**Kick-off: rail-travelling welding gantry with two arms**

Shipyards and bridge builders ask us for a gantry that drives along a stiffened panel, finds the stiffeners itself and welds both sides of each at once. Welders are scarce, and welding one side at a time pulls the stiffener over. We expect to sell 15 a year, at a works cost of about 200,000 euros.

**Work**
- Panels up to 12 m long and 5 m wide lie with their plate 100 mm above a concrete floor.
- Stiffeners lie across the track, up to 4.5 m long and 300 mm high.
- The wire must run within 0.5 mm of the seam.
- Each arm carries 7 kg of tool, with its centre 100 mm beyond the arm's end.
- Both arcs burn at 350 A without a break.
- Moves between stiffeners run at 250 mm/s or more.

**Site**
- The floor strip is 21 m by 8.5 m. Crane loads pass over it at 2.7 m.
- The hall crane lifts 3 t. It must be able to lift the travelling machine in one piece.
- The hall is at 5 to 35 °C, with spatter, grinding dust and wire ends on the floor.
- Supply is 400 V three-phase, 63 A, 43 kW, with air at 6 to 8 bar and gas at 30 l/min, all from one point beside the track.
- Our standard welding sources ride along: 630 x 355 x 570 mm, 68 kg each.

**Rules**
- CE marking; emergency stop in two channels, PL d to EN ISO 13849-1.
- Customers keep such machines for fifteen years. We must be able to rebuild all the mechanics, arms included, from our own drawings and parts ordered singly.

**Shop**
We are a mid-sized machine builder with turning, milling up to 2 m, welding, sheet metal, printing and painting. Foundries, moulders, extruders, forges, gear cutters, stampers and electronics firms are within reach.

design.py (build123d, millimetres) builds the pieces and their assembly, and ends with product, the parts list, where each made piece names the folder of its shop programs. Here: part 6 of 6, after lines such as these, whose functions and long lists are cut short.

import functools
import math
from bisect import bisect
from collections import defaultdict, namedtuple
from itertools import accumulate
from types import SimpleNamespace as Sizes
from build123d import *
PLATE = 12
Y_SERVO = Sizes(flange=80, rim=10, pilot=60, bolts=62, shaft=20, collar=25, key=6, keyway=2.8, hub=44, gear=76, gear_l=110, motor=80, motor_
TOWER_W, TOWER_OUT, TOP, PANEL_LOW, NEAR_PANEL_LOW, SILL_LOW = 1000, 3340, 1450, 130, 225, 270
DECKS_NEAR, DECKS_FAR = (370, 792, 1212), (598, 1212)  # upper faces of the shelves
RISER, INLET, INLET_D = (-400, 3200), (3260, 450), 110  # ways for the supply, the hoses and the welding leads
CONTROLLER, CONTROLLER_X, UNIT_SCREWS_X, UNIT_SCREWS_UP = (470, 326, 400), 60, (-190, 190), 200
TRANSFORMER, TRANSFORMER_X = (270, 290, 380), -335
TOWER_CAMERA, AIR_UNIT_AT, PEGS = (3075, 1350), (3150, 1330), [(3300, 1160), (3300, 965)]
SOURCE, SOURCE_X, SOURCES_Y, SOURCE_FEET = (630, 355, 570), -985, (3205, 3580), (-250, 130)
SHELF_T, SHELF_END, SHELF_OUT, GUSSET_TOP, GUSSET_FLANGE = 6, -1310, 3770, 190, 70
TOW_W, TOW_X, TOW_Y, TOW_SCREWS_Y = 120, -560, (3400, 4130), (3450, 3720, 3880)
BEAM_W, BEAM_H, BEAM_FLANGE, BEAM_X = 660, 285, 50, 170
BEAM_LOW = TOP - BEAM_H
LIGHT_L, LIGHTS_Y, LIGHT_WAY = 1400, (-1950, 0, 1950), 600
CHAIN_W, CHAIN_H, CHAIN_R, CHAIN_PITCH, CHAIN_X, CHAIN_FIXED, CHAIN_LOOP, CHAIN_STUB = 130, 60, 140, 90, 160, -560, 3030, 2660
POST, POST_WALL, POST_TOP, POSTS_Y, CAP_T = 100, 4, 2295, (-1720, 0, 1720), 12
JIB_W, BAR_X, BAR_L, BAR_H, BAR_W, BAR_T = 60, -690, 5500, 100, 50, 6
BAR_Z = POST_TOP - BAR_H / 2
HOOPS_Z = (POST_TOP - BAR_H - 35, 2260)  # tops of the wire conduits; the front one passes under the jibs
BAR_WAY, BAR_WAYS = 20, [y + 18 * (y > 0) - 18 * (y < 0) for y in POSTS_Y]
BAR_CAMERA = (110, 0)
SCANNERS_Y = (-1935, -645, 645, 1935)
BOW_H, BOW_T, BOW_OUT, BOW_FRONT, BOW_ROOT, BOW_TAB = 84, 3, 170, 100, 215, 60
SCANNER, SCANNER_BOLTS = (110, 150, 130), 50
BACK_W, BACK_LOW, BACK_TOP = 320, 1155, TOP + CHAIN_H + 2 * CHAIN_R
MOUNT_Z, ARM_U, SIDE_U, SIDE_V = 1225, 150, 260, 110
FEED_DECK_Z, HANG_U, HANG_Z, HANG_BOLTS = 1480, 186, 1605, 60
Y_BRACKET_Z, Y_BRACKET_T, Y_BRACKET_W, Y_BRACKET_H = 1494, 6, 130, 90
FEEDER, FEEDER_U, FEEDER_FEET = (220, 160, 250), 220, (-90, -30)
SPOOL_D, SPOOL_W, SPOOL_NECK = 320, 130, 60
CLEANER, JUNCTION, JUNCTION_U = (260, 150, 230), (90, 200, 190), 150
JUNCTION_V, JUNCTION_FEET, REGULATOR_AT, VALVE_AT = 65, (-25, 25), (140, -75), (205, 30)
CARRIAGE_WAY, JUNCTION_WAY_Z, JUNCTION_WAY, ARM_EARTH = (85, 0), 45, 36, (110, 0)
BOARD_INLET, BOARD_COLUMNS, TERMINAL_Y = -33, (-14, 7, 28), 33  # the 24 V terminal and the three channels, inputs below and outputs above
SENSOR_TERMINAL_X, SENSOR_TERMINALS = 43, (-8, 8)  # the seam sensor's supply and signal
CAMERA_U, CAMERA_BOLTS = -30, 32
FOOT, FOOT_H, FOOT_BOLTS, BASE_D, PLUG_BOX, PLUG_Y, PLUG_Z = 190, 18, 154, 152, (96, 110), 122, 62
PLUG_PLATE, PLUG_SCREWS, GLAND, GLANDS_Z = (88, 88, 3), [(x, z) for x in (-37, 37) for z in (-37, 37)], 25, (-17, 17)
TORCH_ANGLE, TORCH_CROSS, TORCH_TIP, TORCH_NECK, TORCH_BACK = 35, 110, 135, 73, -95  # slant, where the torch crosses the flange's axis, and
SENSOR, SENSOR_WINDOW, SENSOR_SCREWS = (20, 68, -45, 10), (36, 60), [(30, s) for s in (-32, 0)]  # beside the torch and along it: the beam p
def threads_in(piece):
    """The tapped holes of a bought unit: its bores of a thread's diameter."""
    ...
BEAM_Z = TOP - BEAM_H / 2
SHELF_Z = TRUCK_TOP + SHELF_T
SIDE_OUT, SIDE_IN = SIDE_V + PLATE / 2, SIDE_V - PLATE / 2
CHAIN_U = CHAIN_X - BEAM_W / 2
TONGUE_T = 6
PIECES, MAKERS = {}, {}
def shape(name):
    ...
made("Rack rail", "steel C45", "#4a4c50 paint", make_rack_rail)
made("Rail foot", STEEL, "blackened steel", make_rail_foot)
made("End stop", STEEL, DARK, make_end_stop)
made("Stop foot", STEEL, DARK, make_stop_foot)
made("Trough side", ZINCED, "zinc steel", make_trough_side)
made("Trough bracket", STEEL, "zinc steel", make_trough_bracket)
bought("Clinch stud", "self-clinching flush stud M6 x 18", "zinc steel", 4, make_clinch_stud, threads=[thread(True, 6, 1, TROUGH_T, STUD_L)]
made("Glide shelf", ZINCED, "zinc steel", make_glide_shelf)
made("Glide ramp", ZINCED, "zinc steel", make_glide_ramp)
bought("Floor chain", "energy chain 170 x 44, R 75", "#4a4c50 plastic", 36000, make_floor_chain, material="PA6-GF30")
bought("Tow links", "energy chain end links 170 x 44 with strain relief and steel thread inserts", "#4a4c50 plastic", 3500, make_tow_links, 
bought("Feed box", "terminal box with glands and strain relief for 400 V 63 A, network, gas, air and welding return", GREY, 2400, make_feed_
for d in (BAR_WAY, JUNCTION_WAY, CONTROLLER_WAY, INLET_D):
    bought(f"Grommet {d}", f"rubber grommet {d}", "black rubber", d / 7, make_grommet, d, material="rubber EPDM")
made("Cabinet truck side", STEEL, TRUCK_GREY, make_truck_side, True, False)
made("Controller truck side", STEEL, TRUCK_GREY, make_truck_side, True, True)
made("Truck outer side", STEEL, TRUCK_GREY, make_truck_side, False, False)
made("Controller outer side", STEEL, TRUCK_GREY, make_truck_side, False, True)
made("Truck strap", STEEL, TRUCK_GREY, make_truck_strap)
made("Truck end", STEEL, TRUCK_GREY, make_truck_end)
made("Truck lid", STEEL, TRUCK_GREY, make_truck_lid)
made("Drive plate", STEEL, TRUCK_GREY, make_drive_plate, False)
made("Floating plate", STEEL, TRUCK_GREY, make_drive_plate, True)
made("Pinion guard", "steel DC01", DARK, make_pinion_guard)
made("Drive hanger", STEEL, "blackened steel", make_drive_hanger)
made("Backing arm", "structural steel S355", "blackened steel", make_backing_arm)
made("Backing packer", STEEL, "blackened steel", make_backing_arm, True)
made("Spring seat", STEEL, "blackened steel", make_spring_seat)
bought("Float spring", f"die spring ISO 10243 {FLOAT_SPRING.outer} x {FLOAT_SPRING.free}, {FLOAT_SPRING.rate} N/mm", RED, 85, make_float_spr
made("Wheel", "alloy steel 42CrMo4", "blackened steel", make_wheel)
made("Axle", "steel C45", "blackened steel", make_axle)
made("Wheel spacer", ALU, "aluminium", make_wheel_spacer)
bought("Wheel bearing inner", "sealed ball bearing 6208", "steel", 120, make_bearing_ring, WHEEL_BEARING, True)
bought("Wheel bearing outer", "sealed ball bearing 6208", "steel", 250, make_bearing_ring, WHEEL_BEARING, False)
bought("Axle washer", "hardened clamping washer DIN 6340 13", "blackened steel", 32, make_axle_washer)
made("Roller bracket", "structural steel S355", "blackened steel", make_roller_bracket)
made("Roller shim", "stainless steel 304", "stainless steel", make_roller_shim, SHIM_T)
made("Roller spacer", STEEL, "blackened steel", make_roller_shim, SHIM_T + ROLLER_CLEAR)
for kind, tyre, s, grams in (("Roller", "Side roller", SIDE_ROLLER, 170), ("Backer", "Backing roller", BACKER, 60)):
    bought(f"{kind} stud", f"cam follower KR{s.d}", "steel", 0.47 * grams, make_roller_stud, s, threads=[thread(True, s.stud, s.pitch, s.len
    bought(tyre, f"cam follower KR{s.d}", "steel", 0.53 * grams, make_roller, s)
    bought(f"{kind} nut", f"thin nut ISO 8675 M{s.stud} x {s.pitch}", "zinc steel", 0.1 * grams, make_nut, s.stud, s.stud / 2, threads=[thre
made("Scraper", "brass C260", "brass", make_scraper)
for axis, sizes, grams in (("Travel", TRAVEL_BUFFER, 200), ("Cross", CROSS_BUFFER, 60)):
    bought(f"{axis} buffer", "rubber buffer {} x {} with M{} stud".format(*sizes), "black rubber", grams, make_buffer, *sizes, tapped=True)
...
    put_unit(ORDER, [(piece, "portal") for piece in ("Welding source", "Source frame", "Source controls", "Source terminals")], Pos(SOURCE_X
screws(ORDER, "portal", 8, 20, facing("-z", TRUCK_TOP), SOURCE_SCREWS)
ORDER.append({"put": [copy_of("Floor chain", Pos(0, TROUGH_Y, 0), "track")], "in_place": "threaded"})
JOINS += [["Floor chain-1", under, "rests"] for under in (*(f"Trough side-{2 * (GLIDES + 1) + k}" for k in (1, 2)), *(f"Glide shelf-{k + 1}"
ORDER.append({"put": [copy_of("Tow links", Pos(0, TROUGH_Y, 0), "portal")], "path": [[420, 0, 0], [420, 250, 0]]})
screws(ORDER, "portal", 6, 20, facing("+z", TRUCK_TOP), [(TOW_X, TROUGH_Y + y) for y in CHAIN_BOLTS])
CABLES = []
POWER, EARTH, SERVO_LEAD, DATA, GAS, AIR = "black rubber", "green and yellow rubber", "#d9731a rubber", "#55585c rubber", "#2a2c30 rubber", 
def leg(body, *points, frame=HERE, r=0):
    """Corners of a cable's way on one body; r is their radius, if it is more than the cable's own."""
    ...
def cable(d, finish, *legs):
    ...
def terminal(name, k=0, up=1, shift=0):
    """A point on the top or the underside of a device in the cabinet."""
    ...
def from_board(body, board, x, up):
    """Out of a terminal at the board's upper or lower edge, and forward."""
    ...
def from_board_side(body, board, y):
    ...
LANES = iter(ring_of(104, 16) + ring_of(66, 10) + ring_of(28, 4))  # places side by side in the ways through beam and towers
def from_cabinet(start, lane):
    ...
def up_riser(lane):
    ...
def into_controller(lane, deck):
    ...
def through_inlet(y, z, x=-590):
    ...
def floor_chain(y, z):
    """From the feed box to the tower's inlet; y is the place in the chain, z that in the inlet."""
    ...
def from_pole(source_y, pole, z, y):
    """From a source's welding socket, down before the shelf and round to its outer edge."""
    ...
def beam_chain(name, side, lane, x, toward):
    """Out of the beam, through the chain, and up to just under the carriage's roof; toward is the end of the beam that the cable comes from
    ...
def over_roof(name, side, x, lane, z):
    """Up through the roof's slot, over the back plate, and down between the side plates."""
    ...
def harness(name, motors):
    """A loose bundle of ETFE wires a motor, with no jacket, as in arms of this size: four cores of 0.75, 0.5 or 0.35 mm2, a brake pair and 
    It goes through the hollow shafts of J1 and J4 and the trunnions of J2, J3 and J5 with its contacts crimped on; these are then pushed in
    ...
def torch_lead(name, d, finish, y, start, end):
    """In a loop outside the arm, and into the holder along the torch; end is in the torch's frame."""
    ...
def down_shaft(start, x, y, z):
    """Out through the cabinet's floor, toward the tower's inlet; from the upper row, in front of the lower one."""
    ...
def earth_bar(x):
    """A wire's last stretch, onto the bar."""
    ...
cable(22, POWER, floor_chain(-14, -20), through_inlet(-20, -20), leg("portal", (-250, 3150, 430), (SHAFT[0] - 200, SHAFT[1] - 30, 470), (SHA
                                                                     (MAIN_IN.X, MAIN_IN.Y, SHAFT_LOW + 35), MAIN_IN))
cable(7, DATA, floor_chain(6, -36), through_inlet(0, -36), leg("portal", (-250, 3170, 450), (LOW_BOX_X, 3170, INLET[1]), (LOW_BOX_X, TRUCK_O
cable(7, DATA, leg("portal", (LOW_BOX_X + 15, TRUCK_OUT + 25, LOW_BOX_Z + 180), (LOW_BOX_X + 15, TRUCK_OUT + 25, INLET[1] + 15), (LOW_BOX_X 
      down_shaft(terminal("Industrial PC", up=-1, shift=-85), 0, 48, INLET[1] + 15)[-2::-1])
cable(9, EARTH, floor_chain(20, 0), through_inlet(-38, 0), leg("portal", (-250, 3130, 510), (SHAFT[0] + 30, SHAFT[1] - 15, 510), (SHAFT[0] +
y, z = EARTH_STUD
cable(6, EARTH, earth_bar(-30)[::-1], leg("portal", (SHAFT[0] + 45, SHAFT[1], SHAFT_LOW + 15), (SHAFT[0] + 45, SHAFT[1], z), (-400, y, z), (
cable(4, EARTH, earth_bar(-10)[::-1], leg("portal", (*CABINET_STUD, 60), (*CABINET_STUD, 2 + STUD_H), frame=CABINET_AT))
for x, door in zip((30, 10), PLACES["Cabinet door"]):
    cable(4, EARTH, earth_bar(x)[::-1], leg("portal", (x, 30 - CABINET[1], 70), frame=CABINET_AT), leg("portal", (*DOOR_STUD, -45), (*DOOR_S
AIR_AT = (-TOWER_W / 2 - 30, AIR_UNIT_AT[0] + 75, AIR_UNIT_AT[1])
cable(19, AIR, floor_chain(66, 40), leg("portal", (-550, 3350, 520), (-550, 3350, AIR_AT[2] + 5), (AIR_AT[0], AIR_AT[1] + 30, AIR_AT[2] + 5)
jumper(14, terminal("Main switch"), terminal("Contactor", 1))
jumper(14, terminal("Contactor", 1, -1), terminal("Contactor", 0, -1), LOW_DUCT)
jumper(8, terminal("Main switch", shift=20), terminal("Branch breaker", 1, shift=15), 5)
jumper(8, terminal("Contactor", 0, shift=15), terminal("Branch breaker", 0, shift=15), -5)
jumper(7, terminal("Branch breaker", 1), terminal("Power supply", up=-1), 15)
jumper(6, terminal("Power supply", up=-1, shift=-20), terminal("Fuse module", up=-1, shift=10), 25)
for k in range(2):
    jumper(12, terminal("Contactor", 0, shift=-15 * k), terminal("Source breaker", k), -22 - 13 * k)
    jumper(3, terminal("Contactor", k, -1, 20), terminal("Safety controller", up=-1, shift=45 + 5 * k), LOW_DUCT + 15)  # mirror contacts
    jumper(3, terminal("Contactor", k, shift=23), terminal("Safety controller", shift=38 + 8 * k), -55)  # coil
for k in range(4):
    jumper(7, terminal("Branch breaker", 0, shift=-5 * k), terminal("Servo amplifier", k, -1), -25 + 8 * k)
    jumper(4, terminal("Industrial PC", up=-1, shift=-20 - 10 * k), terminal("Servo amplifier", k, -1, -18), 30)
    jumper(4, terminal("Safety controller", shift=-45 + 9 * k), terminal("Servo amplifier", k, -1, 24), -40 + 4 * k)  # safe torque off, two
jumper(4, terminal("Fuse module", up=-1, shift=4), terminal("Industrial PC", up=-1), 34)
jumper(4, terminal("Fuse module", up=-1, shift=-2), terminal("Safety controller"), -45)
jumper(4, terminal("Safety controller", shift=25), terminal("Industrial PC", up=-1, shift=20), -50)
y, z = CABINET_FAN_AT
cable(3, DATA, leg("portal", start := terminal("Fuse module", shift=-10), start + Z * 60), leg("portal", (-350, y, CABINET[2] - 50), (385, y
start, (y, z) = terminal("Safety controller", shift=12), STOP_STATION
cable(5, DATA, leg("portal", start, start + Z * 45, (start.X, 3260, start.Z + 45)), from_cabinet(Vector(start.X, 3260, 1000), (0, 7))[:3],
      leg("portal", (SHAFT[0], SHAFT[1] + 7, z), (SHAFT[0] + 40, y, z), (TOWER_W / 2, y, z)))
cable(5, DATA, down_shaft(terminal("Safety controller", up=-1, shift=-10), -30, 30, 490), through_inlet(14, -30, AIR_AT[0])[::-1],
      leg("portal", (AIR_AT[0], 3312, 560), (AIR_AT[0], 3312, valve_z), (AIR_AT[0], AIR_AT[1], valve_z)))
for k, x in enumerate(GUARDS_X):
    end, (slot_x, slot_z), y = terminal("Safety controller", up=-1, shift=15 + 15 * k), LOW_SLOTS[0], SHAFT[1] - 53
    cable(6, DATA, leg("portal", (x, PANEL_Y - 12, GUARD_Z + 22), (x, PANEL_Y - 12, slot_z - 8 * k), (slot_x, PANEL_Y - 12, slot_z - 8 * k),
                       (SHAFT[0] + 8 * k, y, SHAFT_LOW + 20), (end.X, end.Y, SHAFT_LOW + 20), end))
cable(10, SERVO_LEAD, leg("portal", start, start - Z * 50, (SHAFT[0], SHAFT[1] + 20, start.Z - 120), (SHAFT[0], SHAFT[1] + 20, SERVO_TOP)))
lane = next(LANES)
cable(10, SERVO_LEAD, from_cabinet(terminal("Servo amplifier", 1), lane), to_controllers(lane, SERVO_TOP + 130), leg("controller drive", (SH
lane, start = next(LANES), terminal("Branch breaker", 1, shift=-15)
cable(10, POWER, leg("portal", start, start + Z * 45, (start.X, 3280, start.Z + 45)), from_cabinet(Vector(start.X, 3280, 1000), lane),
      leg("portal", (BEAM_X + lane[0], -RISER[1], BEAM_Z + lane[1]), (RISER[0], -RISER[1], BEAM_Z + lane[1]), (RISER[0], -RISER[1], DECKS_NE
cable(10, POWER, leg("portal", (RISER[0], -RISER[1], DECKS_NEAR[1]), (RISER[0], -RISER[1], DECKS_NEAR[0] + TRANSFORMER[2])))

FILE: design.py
for k, (name, side, deck, source_y) in enumerate(zip(("front", "rear"), (-1, 1), DECKS_NEAR, SOURCES_Y)):
    car, frame, roof = f"{name} carriage", FRAMES[f"{name} carriage"], BACK_TOP + PLATE
    here = functools.partial(leg, car, frame=frame)
    cable(10, POWER, leg("portal", *((x, -RISER[1], deck + 60) for x in (TRANSFORMER_X + TRANSFORMER[0] / 2, CONTROLLER_X - CONTROLLER[0] / 2))))
    lane = next(LANES)
    cable(8, DATA, from_cabinet(terminal("Industrial PC", shift=-80 + 15 * k), lane), into_controller(lane, deck))
    for d, x, z, way, loop in ((13, 1.5 * side, GLANDS_Z[0], (-13, 8), 420), (9, 14 * side, GLANDS_Z[1], (-14, -7), 455)):
        lane, plug = next(LANES), (ARM_U + PLUG_Y + PLUG_PLATE[2] + 40, 0, MOUNT_Z - PLUG_Z - z)
        cable(d, DATA, into_controller(lane, deck)[::-1], beam_chain(name, side, lane, x, -1), over_roof(name, side, x, way, 1400 + z),
              here((loop, way[1], 1400 + z), (loop, 0, plug[2]), plug, r=85))
    lane = next(LANES)
    cable(10, SERVO_LEAD, from_cabinet(terminal("Servo amplifier", 2 + k), lane), beam_chain(name, side, lane, -49 * side, 1)[:-1],
          here((CHAIN_U - 49, -90 * side, BACK_TOP - CHAIN_H / 2), (CHAIN_U - 49, -90 * side, Y_BRACKET_Z + 126), (CHAIN_U - 49, -Y_SERVO.motor / 2 * side, Y_BRACKET_Z + 126)))
    back, feeder, (y, z), edge, low = SOURCE_X + SOURCE[0] / 2 - 5, FEEDER_U - FEEDER[0] / 2, (20 + 2 * k, 24 - 23 * k), SHELF_OUT + 30 + 30 * k, 225 + 50 * k
    for d, start, x, way, down in ((21, from_pole(source_y, 1, low + 25, edge) + leg("portal", (-645, edge, low + 25), (-645, edge, INLET[1] + z)) + through_inlet(y, z, -600), -25.5, (9, -3), 130),  # welding lead
                                   (7, leg("portal", (back, source_y, SHELF_Z + 170), (-600, source_y, SHELF_Z + 170)) + through_inlet(40 - 76 * k, 12 + 14 * k, -570), -10, (4, -19), 40)):  # feeder's lead
        lane = next(LANES)
        cable(d, POWER, start, up_riser(lane), beam_chain(name, side, lane, x * side, 1), over_roof(name, side, x * side, way, FEED_DECK_Z + down + 45), here((feeder, way[1], FEED_DECK_Z + down)))
    cable(24, POWER, floor_chain(-41 - 27 * k, 0)[:-2], leg("portal", (TOW_X + 170, SHELF_OUT + 90, low)), from_pole(source_y, 0, low, SHELF_OUT + 90)[::-1])  # return
    for d, finish, start, shaft, inlet, z in ((14, POWER, terminal("Source breaker", k, -1), (70 * k - 35, 8, 535 + 18 * k), (-2 - 20 * k, 14), 250),  # mains and network
                                              (6, DATA, terminal("Industrial PC", up=-1, shift=-75 + 8 * k), (36 * k - 18, 42, 505 + 10 * k), (2 - 6 * k, -4 - 2 * k), 310)):
        cable(d, finish, down_shaft(start, *shaft), through_inlet(*inlet, -560)[::-1], leg("portal", (-600, source_y + 120, SHELF_Z + z), (back, source_y + 120, SHELF_Z + z)))
    lane, u, v = next(LANES), *REGULATOR_AT
    cable(8, GAS, floor_chain(35 + 11 * k, 36), through_inlet(-14 * k, 36), up_riser(lane), beam_chain(name, side, lane, 24 * side, 1), here((CHAIN_U + 24, -72 * side, roof + 85), (u - 50, side * v, roof + 85)))
    cable(8, GAS, here((u + 15, side * v, roof + 40), (u + 100, side * v, roof + 40), (FEEDER_U + 20, side * v / 2, roof), (FEEDER_U + 20, side * v / 2, FEED_DECK_Z + FEEDER[2])))
    lane, u, v = next(LANES), *VALVE_AT
    cable(12, AIR, leg("portal", (AIR_AT[0], AIR_AT[1], AIR_AT[2] - 15), (AIR_AT[0], 3300 - 14 * k, AIR_AT[2] - 15), (AIR_AT[0], 3300 - 14 * k, 560)), through_inlet(34 - 13 * k, -18, AIR_AT[0]), up_riser(lane),
          beam_chain(name, side, lane, 35.5 * side, 1), over_roof(name, side, 35.5 * side, (2, 16), MOUNT_Z + 100), here((u - 25, side * v, MOUNT_Z + 100)))
    cable(12, AIR, here((u + 50, side * v, MOUNT_Z + 90), (u + 95, side * v, MOUNT_Z + 90), (u + 95, -side * 155, MOUNT_Z + 150), (u + 91, -side * 155, HANG_Z - CLEANER[2] / 2 - 30)))
    lane, board, box_v, way_z = next(LANES), FRAMES[f"{name} valve board"], side * JUNCTION_V, roof + JUNCTION_WAY_Z
    fork = (JUNCTION_U + 25, box_v, way_z - 5)  # where the control cable's cores part
    cable(8, DATA, from_cabinet(terminal("Industrial PC", shift=-50 + 15 * k), lane), beam_chain(name, side, lane, 47 * side, 1), here((CHAIN_U + 47, -72 * side, way_z), (0, *fork[1:]), fork))
    for x, up in ((BOARD_INLET, 1), *((x, -1) for x in BOARD_COLUMNS)):
        cable(3, DATA, from_board(car, board, x, up), here(fork))
    supply, signal = (from_board_side(car, board, y) for y in SENSOR_TERMINALS[::-1])
    cable(3, DATA, from_board_side(car, board, SENSOR_TERMINALS[0] - 3), here(fork))
    cable(2, DATA, signal, supply[-1:])  # the signal core of the sensor's lead
    cleaner_u, regulator_u = HANG_U + 30 - CLEANER[0] / 2, REGULATOR_AT[0] - 50
    valves = [[(66, -side * 120, roof + 75), (regulator_u, -side * 120, roof + 75)], *([(64, -side * v, way_z), (64, -side * v, HANG_Z + 80), (cleaner_u, -side * v, HANG_Z + 80)] for v in (140, 152))]
    for x, v, end in zip(BOARD_COLUMNS, (-7, 0, 7), valves):
        cable(3, DATA, from_board(car, board, x, 1), here((JUNCTION_U + 13, box_v + v, way_z + 7), (66, box_v + v, way_z + 7), *end))
    low, v = BACK_LOW - TONGUE_T - 20, side * (BACK_W / 2 - 20)
    cable(4, DATA, here((CAMERA_U, side * 52, low), (CAMERA_U, v, low), (62, v, low), (62, v, way_z - 4), (62, box_v + side * 8, way_z - 4), (JUNCTION_U - 15, box_v + side * 8, way_z - 4), fork))
    bar, lane = earth_bar(50 + 15 * k), (8 * k - 4, 0)
    before_devices = Vector(bar[0][1].X, 3280, bar[0][1].Z)
    cable(5, EARTH, bar[:0:-1], from_cabinet(before_devices, lane), beam_chain(name, side, lane, -40 * side, 1), over_roof(name, side, -40 * side, (-5, -19), MOUNT_Z + 110),
          here((*ARM_EARTH, MOUNT_Z + 60), (*ARM_EARTH, MOUNT_Z + PLATE + 6)))
    outlet = (FEEDER_U + FEEDER[0] / 2 + 25, 0, FEED_DECK_Z + 120)
    torch_lead(name, 22, POWER, 0, here(outlet, (470, 0, outlet[2]), r=105), [(0, 0, TORCH_BACK)])
    u, v, z = CARRIAGE_WAY[0] + 17, CARRIAGE_WAY[1] + 12, BACK_TOP - 25
    torch_lead(name, 4, DATA, 14, supply + here((JUNCTION_U + 13, box_v, way_z - 11), (u - 15, box_v, way_z - 11), (u, v, roof + 10), (u, v, z), (470, 14, z)),
               [(8, 20, TORCH_BACK), (SENSOR[0] + 6, 20, SENSOR[2] - 18), (SENSOR[0] + 6, 20, SENSOR[2])])
    hoop, spool_v = HOOPS_Z[k], side * (SIDE_OUT + SPOOL_NECK + SPOOL_W / 2)
    cable(8, POWER, here((HANG_U + 90, spool_v, HANG_Z + 120), (HANG_U + 90, spool_v, hoop), (FEEDER_U + 60, side * 40, hoop), (FEEDER_U + 60, side * 40, FEED_DECK_Z + FEEDER[2] + 20), r=90))  # wire conduit
    harness(name, MOTORS[6 * k:6 * k + 6])
for k, y in enumerate(POSTS_Y):
    for n, head in enumerate(at for at in SCANNERS_Y if min(POSTS_Y, key=lambda post: abs(post - at)) == y):
        lane, way, back = next(LANES), BAR_WAYS[k] + math.copysign(4, head) * (y == 0), BAR_X - BAR_T - BOW_OUT + BOW_T + SCANNER[0]
        rise = y + way - BAR_WAYS[k]
        inside_bow = [(BAR_X - 14, way, BAR_Z), (back + 25, head - math.copysign(60, head), BAR_Z), (back, head - math.copysign(40, head), BAR_Z)]
        over_bow = [(back - 15, way, BAR_Z), (back - 15, way, BAR_Z + 75), (back - 15, head, BAR_Z + 75), (back - 15, head, BAR_Z + 50)]
        cable(6, DATA, from_cabinet(terminal("Industrial PC", shift=10 + 20 * k + 8 * n), lane),
              leg("portal", (BEAM_X + lane[0], y + 70, BEAM_Z + lane[1]), (BEAM_X, rise, TOP - 50), (BEAM_X, rise, BAR_Z), (BAR_X + 60, way, BAR_Z), *(inside_bow if y else over_bow)))
    if y:
        lane = next(LANES)
        cable(4, DATA, from_cabinet(terminal("Fuse module", shift=5 * k), lane), leg("portal", (BEAM_X + lane[0], y + 70, BEAM_Z + lane[1]), (BEAM_X + 10, y, TOP - 50), (BEAM_X + 10, y, BAR_Z - 60), (BEAM_X, y, BAR_Z), (BEAM_X, y, POST_TOP + CAP_T + 10)))
lane, (y, z) = next(LANES), TOWER_CAMERA
cable(4, DATA, from_cabinet(terminal("Industrial PC", shift=-15), lane), leg("portal", (BEAM_X + lane[0], -y, BEAM_Z + lane[1]), (-300, -y, z), (-TOWER_W / 2, -y, z)))
lane, (x, y, z) = next(LANES), hatches[1].position
cable(4, DATA, from_cabinet(terminal("Industrial PC", shift=-25), lane), leg("portal", (BEAM_X + lane[0], y + 100, BEAM_Z + lane[1]), (x, y, z + 80), (x, y, z)))
lane, x, z = next(LANES), BAR_X - BAR_T - 25, BAR_Z - 5
cable(3, DATA, from_cabinet(terminal("Industrial PC", shift=-5), lane),
      leg("portal", (BEAM_X + lane[0], 70, BEAM_Z + lane[1]), (BEAM_X - 8, 0, TOP - 50), (BEAM_X - 8, 0, z), (x, 0, z), (x, 40 - BAR_CAMERA[0], z)))
lane, ends = next(LANES), [at + side * LIGHT_WAY for at in LIGHTS_Y[::-1] for side in (1, -1)]
light_at = lambda y: [(BEAM_X, y, BEAM_Z), (BEAM_X, y, BEAM_LOW)]
cable(5, DATA, from_cabinet(terminal("Fuse module", shift=-5), lane), leg("portal", (BEAM_X + lane[0], ends[0] + 80, BEAM_Z + lane[1]), *light_at(ends[0])))
for a, b in zip(ends[1::2], ends[2::2]):
    cable(5, DATA, leg("portal", *light_at(a)[::-1], *light_at(b)))


def both(cross, *joints):
    return {**{f"{name} cross": cross for name in ("front", "rear")}, **{f"{name} J{k}": turn * (way if k in (1, 4, 6) else 1) for name, way in (("front", 1), ("rear", -1)) for k, turn in enumerate(joints, 1)}}


SHOW = [{"move": {"travel": 0, **both(0, 0, -22, 22, 0, -10, 0)}, "seconds": 0.6},
        {"move": {"travel": -7400, **both(-900, 0, -22, 22, 0, -10, 0)}, "seconds": 1.9},
        {"move": both(-1700, 14, 0, 0, -8, 0, 30), "seconds": 0.8},
        {"move": both(200, 14, 0, 0, -8, 0, 30), "seconds": 1.5, "steady": True},
        {"move": both(200, 24, -12, 20, 12, 12, -20), "seconds": 0.7},
        {"move": {"travel": -6600, **both(0, 0, -22, 22, 0, -10, 0)}, "seconds": 0.7}]


def copies(name):
    return [place * shape(name) for place in PLACES[name]]

def listed(name):
    entry = dict(PIECES[name])
    if entry.pop("tapped", False):
        entry["threads"] = threads_in(shape(name))
    return entry


if __name__ == "__main__":
    assembly = Compound(children=[
        *copies("Rack rail"),  # Rack rail
        *copies("Rail foot"),  # Rail foot
        *copies("End stop"),  # End stop
        *copies("Stop foot"),  # Stop foot
        *copies("Trough side"),  # Trough side
        *copies("Trough bracket"),  # Trough bracket
        *copies("Clinch stud"),  # Clinch stud
        *copies("Glide shelf"),  # Glide shelf
        *copies("Glide ramp"),  # Glide ramp
        *copies("Floor chain"),  # Floor chain
        *copies("Tow links"),  # Tow links
        *copies("Feed box"),  # Feed box
        *copies("Grommet 20"),  # Grommet 20
        *copies("Grommet 36"),  # Grommet 36
        *copies("Grommet 70"),  # Grommet 70
        *copies("Grommet 110"),  # Grommet 110
        *copies("Cabinet truck side"),  # Cabinet truck side
        *copies("Controller truck side"),  # Controller truck side
        *copies("Truck outer side"),  # Truck outer side
        *copies("Controller outer side"),  # Controller outer side
        *copies("Truck strap"),  # Truck strap
        *copies("Truck end"),  # Truck end
        *copies("Truck lid"),  # Truck lid
        *copies("Drive plate"),  # Drive plate
        *copies("Floating plate"),  # Floating plate
        *copies("Pinion guard"),  # Pinion guard
        *copies("Drive hanger"),  # Drive hanger
        *copies("Backing arm"),  # Backing arm
        *copies("Backing packer"),  # Backing packer
        *copies("Spring seat"),  # Spring seat
        *copies("Float spring"),  # Float spring
        *copies("Wheel"),  # Wheel
        *copies("Axle"),  # Axle
        *copies("Wheel spacer"),  # Wheel spacer
        *copies("Wheel bearing inner"),  # Wheel bearing inner
        *copies("Wheel bearing outer"),  # Wheel bearing outer
        *copies("Axle washer"),  # Axle washer
        *copies("Roller bracket"),  # Roller bracket
        *copies("Roller shim"),  # Roller shim
        *copies("Roller spacer"),  # Roller spacer
        *copies("Roller stud"),  # Roller stud
        *copies("Side roller"),  # Side roller
        *copies("Roller nut"),  # Roller nut
        *copies("Backer stud"),  # Backer stud
        *copies("Backing roller"),  # Backing roller
        *copies("Backer nut"),  # Backer nut
        *copies("Scraper"),  # Scraper
        *copies("Travel buffer"),  # Travel buffer
        *copies("Cross buffer"),  # Cross buffer
        *copies("Travel servo"),  # Travel servo
        *copies("Travel servo shaft"),  # Travel servo shaft
        *copies("Travel pinion"),  # Travel pinion
        *copies("Cross servo"),  # Cross servo
        *copies("Cross servo shaft"),  # Cross servo shaft
        *copies("Cross pinion"),  # Cross pinion
        *copies("Safety scanner"),  # Safety scanner
        *copies("Controller tower panel"),  # Controller tower panel
        *copies("Cabinet tower panel"),  # Cabinet tower panel
        *copies("Head plate"),  # Head plate
        *copies("Slot grommet"),  # Slot grommet
        *copies("Controller tower front"),  # Controller tower front
        *copies("Controller tower back"),  # Controller tower back
        *copies("Cabinet tower front"),  # Cabinet tower front
        *copies("Cabinet tower back"),  # Cabinet tower back
        *copies("Tower deck"),  # Tower deck
        *copies("Tower top"),  # Tower top
        *copies("Sill"),  # Sill
        *copies("Controller vent panel"),  # Controller vent panel
        *copies("Cabinet vent panel"),  # Cabinet vent panel
        *copies("Peg"),  # Peg
        *copies("Controller"),  # Controller
        *copies("Controller fan"),  # Controller fan
        *copies("Controller panel"),  # Controller panel
        *copies("Stop button"),  # Stop button
        *copies("Stop station"),  # Stop station
        *copies("Station button"),  # Station button
        *copies("Controller boards"),  # Controller boards
        *copies("Transformer"),  # Transformer
        *copies("Cabinet"),  # Cabinet
        *copies("Cabinet fan"),  # Cabinet fan
        *copies("Cabinet outlet"),  # Cabinet outlet
        *copies("Floor entry"),  # Floor entry
        *copies("Roof entry"),  # Roof entry
        *copies("Cabinet door"),  # Cabinet door
        *copies("Door handle"),  # Door handle
        *copies("Earth bar"),  # Earth bar
        *copies("Mounting plate"),  # Mounting plate
        *copies("Servo amplifier"),  # Servo amplifier
        *copies("Industrial PC"),  # Industrial PC
        *copies("Power supply"),  # Power supply
        *copies("Safety controller"),  # Safety controller
        *copies("Contactor"),  # Contactor
        *copies("Main switch"),  # Main switch
        *copies("Source breaker"),  # Source breaker
        *copies("Branch breaker"),  # Branch breaker
        *copies("Fuse module"),  # Fuse module
        *copies("Terminal box"),  # Terminal box
        *copies("Air unit"),  # Air unit
        *copies("Camera"),  # Camera
        *copies("Source shelf"),  # Source shelf
        *copies("Shelf rib"),  # Shelf rib
        *copies("Cross rib"),  # Cross rib
        *copies("Tow rib"),  # Tow rib
        *copies("Tow arm"),  # Tow arm
        *copies("Welding source"),  # Welding source
        *copies("Source frame"),  # Source frame
        *copies("Source controls"),  # Source controls
        *copies("Source terminals"),  # Source terminals
        *copies("Beam side"),  # Beam side
        *copies("Bottom skin"),  # Bottom skin
        *copies("Far top skin"),  # Far top skin
        *copies("Near top skin"),  # Near top skin
        *copies("Hatch"),  # Hatch
        *copies("Camera hatch"),  # Camera hatch
        *copies("Face cover"),  # Face cover
        *copies("Diaphragm"),  # Diaphragm
        *copies("Beam end"),  # Beam end
        *copies("Guide bed"),  # Guide bed
        *copies("Guide rail"),  # Guide rail
        *copies("Float rail"),  # Float rail
        *copies("Guide block"),  # Guide block
        *copies("Beam rack"),  # Beam rack
        *copies("Carriage stop"),  # Carriage stop
        *copies("Work light"),  # Work light
        *copies("Beam chain"),  # Beam chain
        *copies("Chain end"),  # Chain end
        *copies("Hood"),  # Hood
        *copies("Post"),  # Post
        *copies("Post plug"),  # Post plug
        *copies("Post foot"),  # Post foot
        *copies("Post cap"),  # Post cap
        *copies("Jib"),  # Jib
        *copies("Scanner bar"),  # Scanner bar
        *copies("Mast"),  # Mast
        *copies("Bar camera"),  # Bar camera
        *copies("Beacon"),  # Beacon
        *copies("Scanner bow"),  # Scanner bow
        *copies("Scanner"),  # Scanner
        *copies("Scanner guard"),  # Scanner guard
        *copies("Back plate"),  # Back plate
        *copies("Side plate"),  # Side plate
        *copies("Arm plate"),  # Arm plate
        *copies("Feeder deck"),  # Feeder deck
        *copies("Roof plate"),  # Roof plate
        *copies("Camera tongue"),  # Camera tongue
        *copies("Drive bracket"),  # Drive bracket
        *copies("Drive shim"),  # Drive shim
        *copies("Wire feeder"),  # Wire feeder
        *copies("Spool case"),  # Spool case
        *copies("Torch cleaner"),  # Torch cleaner
        *copies("Cleaner head"),  # Cleaner head
        *copies("Shut-off valve"),  # Shut-off valve
        *copies("Gas regulator"),  # Gas regulator
        *copies("Junction box"),  # Junction box
        *copies("Junction lid"),  # Junction lid
        *copies("Valve board"),  # Valve board
        *copies("Arm base"),  # Arm base
        *copies("Shoulder"),  # Shoulder
        *copies("Upper arm"),  # Upper arm
        *copies("Elbow"),  # Elbow
        *copies("Forearm"),  # Forearm
        *copies("Wrist"),  # Wrist
        *copies("Shoulder cover"),  # Shoulder cover
        *copies("Shoulder harness cover"),  # Shoulder harness cover
        *copies("Belt cover"),  # Belt cover
        *copies("Neck cover"),  # Neck cover
        *copies("Elbow cover"),  # Elbow cover
        *copies("Forearm cover"),  # Forearm cover
        *copies("Connector plate"),  # Connector plate
        *copies("Connector"),  # Connector
        *copies("Connector nut"),  # Connector nut
        *copies("Shoulder plug"),  # Shoulder plug
        *copies("Forearm plug"),  # Forearm plug
        *copies("Large motor housing"),  # Large motor housing
        *copies("Large end shield"),  # Large end shield
        *copies("Large rotor shaft"),  # Large rotor shaft
        *copies("Large stator"),  # Large stator
        *copies("Large rotor"),  # Large rotor
        *copies("Large bearing inner"),  # Large bearing inner
        *copies("Large bearing outer"),  # Large bearing outer
        *copies("Large retaining ring"),  # Large retaining ring
        *copies("Large wave spring"),  # Large wave spring
        *copies("Large shaft seal"),  # Large shaft seal
        *copies("Large brake"),  # Large brake
        *copies("Large brake disc"),  # Large brake disc
        *copies("Large encoder"),  # Large encoder
        *copies("Large encoder ring"),  # Large encoder ring
        *copies("Large cable sleeve"),  # Large cable sleeve
        *copies("Medium motor housing"),  # Medium motor housing
        *copies("Medium end shield"),  # Medium end shield
        *copies("Medium rotor shaft"),  # Medium rotor shaft
        *copies("Medium stator"),  # Medium stator
        *copies("Medium rotor"),  # Medium rotor
        *copies("Medium bearing inner"),  # Medium bearing inner
        *copies("Medium bearing outer"),  # Medium bearing outer
        *copies("Medium retaining ring"),  # Medium retaining ring
        *copies("Medium wave spring"),  # Medium wave spring
        *copies("Medium shaft seal"),  # Medium shaft seal
        *copies("Medium brake"),  # Medium brake
        *copies("Medium brake disc"),  # Medium brake disc
        *copies("Medium encoder"),  # Medium encoder
        *copies("Medium encoder ring"),  # Medium encoder ring
        *copies("Medium cable sleeve"),  # Medium cable sleeve
        *copies("Medium pulley"),  # Medium pulley
        *copies("Medium belt"),  # Medium belt
        *copies("Small motor housing"),  # Small motor housing
        *copies("Small end shield"),  # Small end shield
        *copies("Small rotor shaft"),  # Small rotor shaft
        *copies("Small stator"),  # Small stator
        *copies("Small rotor"),  # Small rotor
        *copies("Small bearing inner"),  # Small bearing inner
        *copies("Small bearing outer"),  # Small bearing outer
        *copies("Small retaining ring"),  # Small retaining ring
        *copies("Small wave spring"),  # Small wave spring
        *copies("Small shaft seal"),  # Small shaft seal
        *copies("Small brake"),  # Small brake
        *copies("Small brake disc"),  # Small brake disc
        *copies("Small encoder"),  # Small encoder
        *copies("Small encoder ring"),  # Small encoder ring
        *copies("Small pulley"),  # Small pulley
        *copies("Small belt"),  # Small belt
        *copies("Large reducer"),  # Large reducer
        *copies("Large reducer output"),  # Large reducer output
        *copies("Large wave generator"),  # Large wave generator
        *copies("Large sleeve seal"),  # Large sleeve seal
        *copies("J3 reducer"),  # J3 reducer
        *copies("J3 reducer output"),  # J3 reducer output
        *copies("J3 wave generator"),  # J3 wave generator
        *copies("J4 reducer"),  # J4 reducer
        *copies("J4 reducer output"),  # J4 reducer output
        *copies("J4 wave generator"),  # J4 wave generator
        *copies("J4 sleeve seal"),  # J4 sleeve seal
        *copies("J5 reducer"),  # J5 reducer
        *copies("J5 reducer output"),  # J5 reducer output
        *copies("J5 wave generator"),  # J5 wave generator
        *copies("J6 reducer"),  # J6 reducer
        *copies("J6 reducer output"),  # J6 reducer output
        *copies("J6 wave generator"),  # J6 wave generator
        *copies("Lead bush 8.5"),  # Lead bush 8.5
        *copies("Lead bush 6.5"),  # Lead bush 6.5
        *copies("Drive flange"),  # Drive flange
        *copies("Wide trunnion"),  # Wide trunnion
        *copies("Wide liner"),  # Wide liner
        *copies("Wide bearing inner"),  # Wide bearing inner
        *copies("Wide bearing outer"),  # Wide bearing outer
        *copies("Slim trunnion"),  # Slim trunnion
        *copies("Slim liner"),  # Slim liner
        *copies("Slim bearing inner"),  # Slim bearing inner
        *copies("Slim bearing outer"),  # Slim bearing outer
        *copies("Insulator"),  # Insulator
        *copies("Torch plate"),  # Torch plate
        *copies("Torch cheek"),  # Torch cheek
        *copies("Torch"),  # Torch
        *copies("Gas nozzle"),  # Gas nozzle
        *copies("Seam sensor"),  # Seam sensor
        *copies("Nut M6"),  # Nut M6
        *copies("Clinch nut"),  # Clinch nut
        *copies("Nut M10"),  # Nut M10
        *copies("Dowel"),  # Dowel
        *copies("Dowel 3x8"),  # Dowel 3x8
        *copies("Dowel 6x16"),  # Dowel 6x16
        *copies("Dowel 8x24"),  # Dowel 8x24
        *copies("Dowel 12x40"),  # Dowel 12x40
        *copies("Set screw"),  # Set screw
        *copies("Screw M2x20"),  # Screw M2x20
        *copies("Screw M3x8"),  # Screw M3x8
        *copies("Screw M3x10"),  # Screw M3x10
        *copies("Screw M3x12"),  # Screw M3x12
        *copies("Screw M3x16"),  # Screw M3x16
        *copies("Screw M3x30"),  # Screw M3x30
        *copies("Screw M4x10"),  # Screw M4x10
        *copies("Screw M4x12"),  # Screw M4x12
        *copies("Screw M4x16"),  # Screw M4x16
        *copies("Screw M4x20"),  # Screw M4x20
        *copies("Screw M5x12"),  # Screw M5x12
        *copies("Screw M5x16"),  # Screw M5x16
        *copies("Screw M5x20"),  # Screw M5x20
        *copies("Screw M5x25"),  # Screw M5x25
        *copies("Screw M6x10"),  # Screw M6x10
        *copies("Screw M6x12"),  # Screw M6x12
        *copies("Screw M6x16"),  # Screw M6x16
        *copies("Screw M6x20"),  # Screw M6x20
        *copies("Screw M6x25"),  # Screw M6x25
        *copies("Screw M6x30"),  # Screw M6x30
        *copies("Screw M6x35"),  # Screw M6x35
        *copies("Screw M6x40"),  # Screw M6x40
        *copies("Screw M8x20"),  # Screw M8x20
        *copies("Screw M8x25"),  # Screw M8x25
        *copies("Screw M8x30"),  # Screw M8x30
        *copies("Screw M8x35"),  # Screw M8x35
        *copies("Screw M8x65"),  # Screw M8x65
        *copies("Screw M10x25"),  # Screw M10x25
        *copies("Screw M10x30"),  # Screw M10x30
        *copies("Screw M12x25"),  # Screw M12x25
        *copies("Screw M16x45"),  # Screw M16x45
        *copies("Sunk screw M5x30"),  # Sunk screw M5x30
        *copies("Sunk screw M10x30"),  # Sunk screw M10x30
    ])

    product = {
        "name": "Rail-travelling twin-arm welding gantry",
        "yearly": 15,
        "pieces": {name: listed(name) for name in PIECES},
        "bodies": dict(BODIES),
        "joins": JOINS,
        "joints": JOINTS,
        "stops": STOPS,
        "couples": COUPLES,
        "followers": FOLLOWERS,
        "springs": SPRINGS,
        "drives": DRIVES,
        "tools": TOOLS,
        "cables": CABLES,
        "order": GROUPS + ORDER,
        "show": SHOW,
        "stands": False,
        "mounted": MOUNTED,
        "spec": {"grams": 2500000 + 980000,
                 "size": [None, None, 2440], "volts": 400, "watts": 43000},
    }
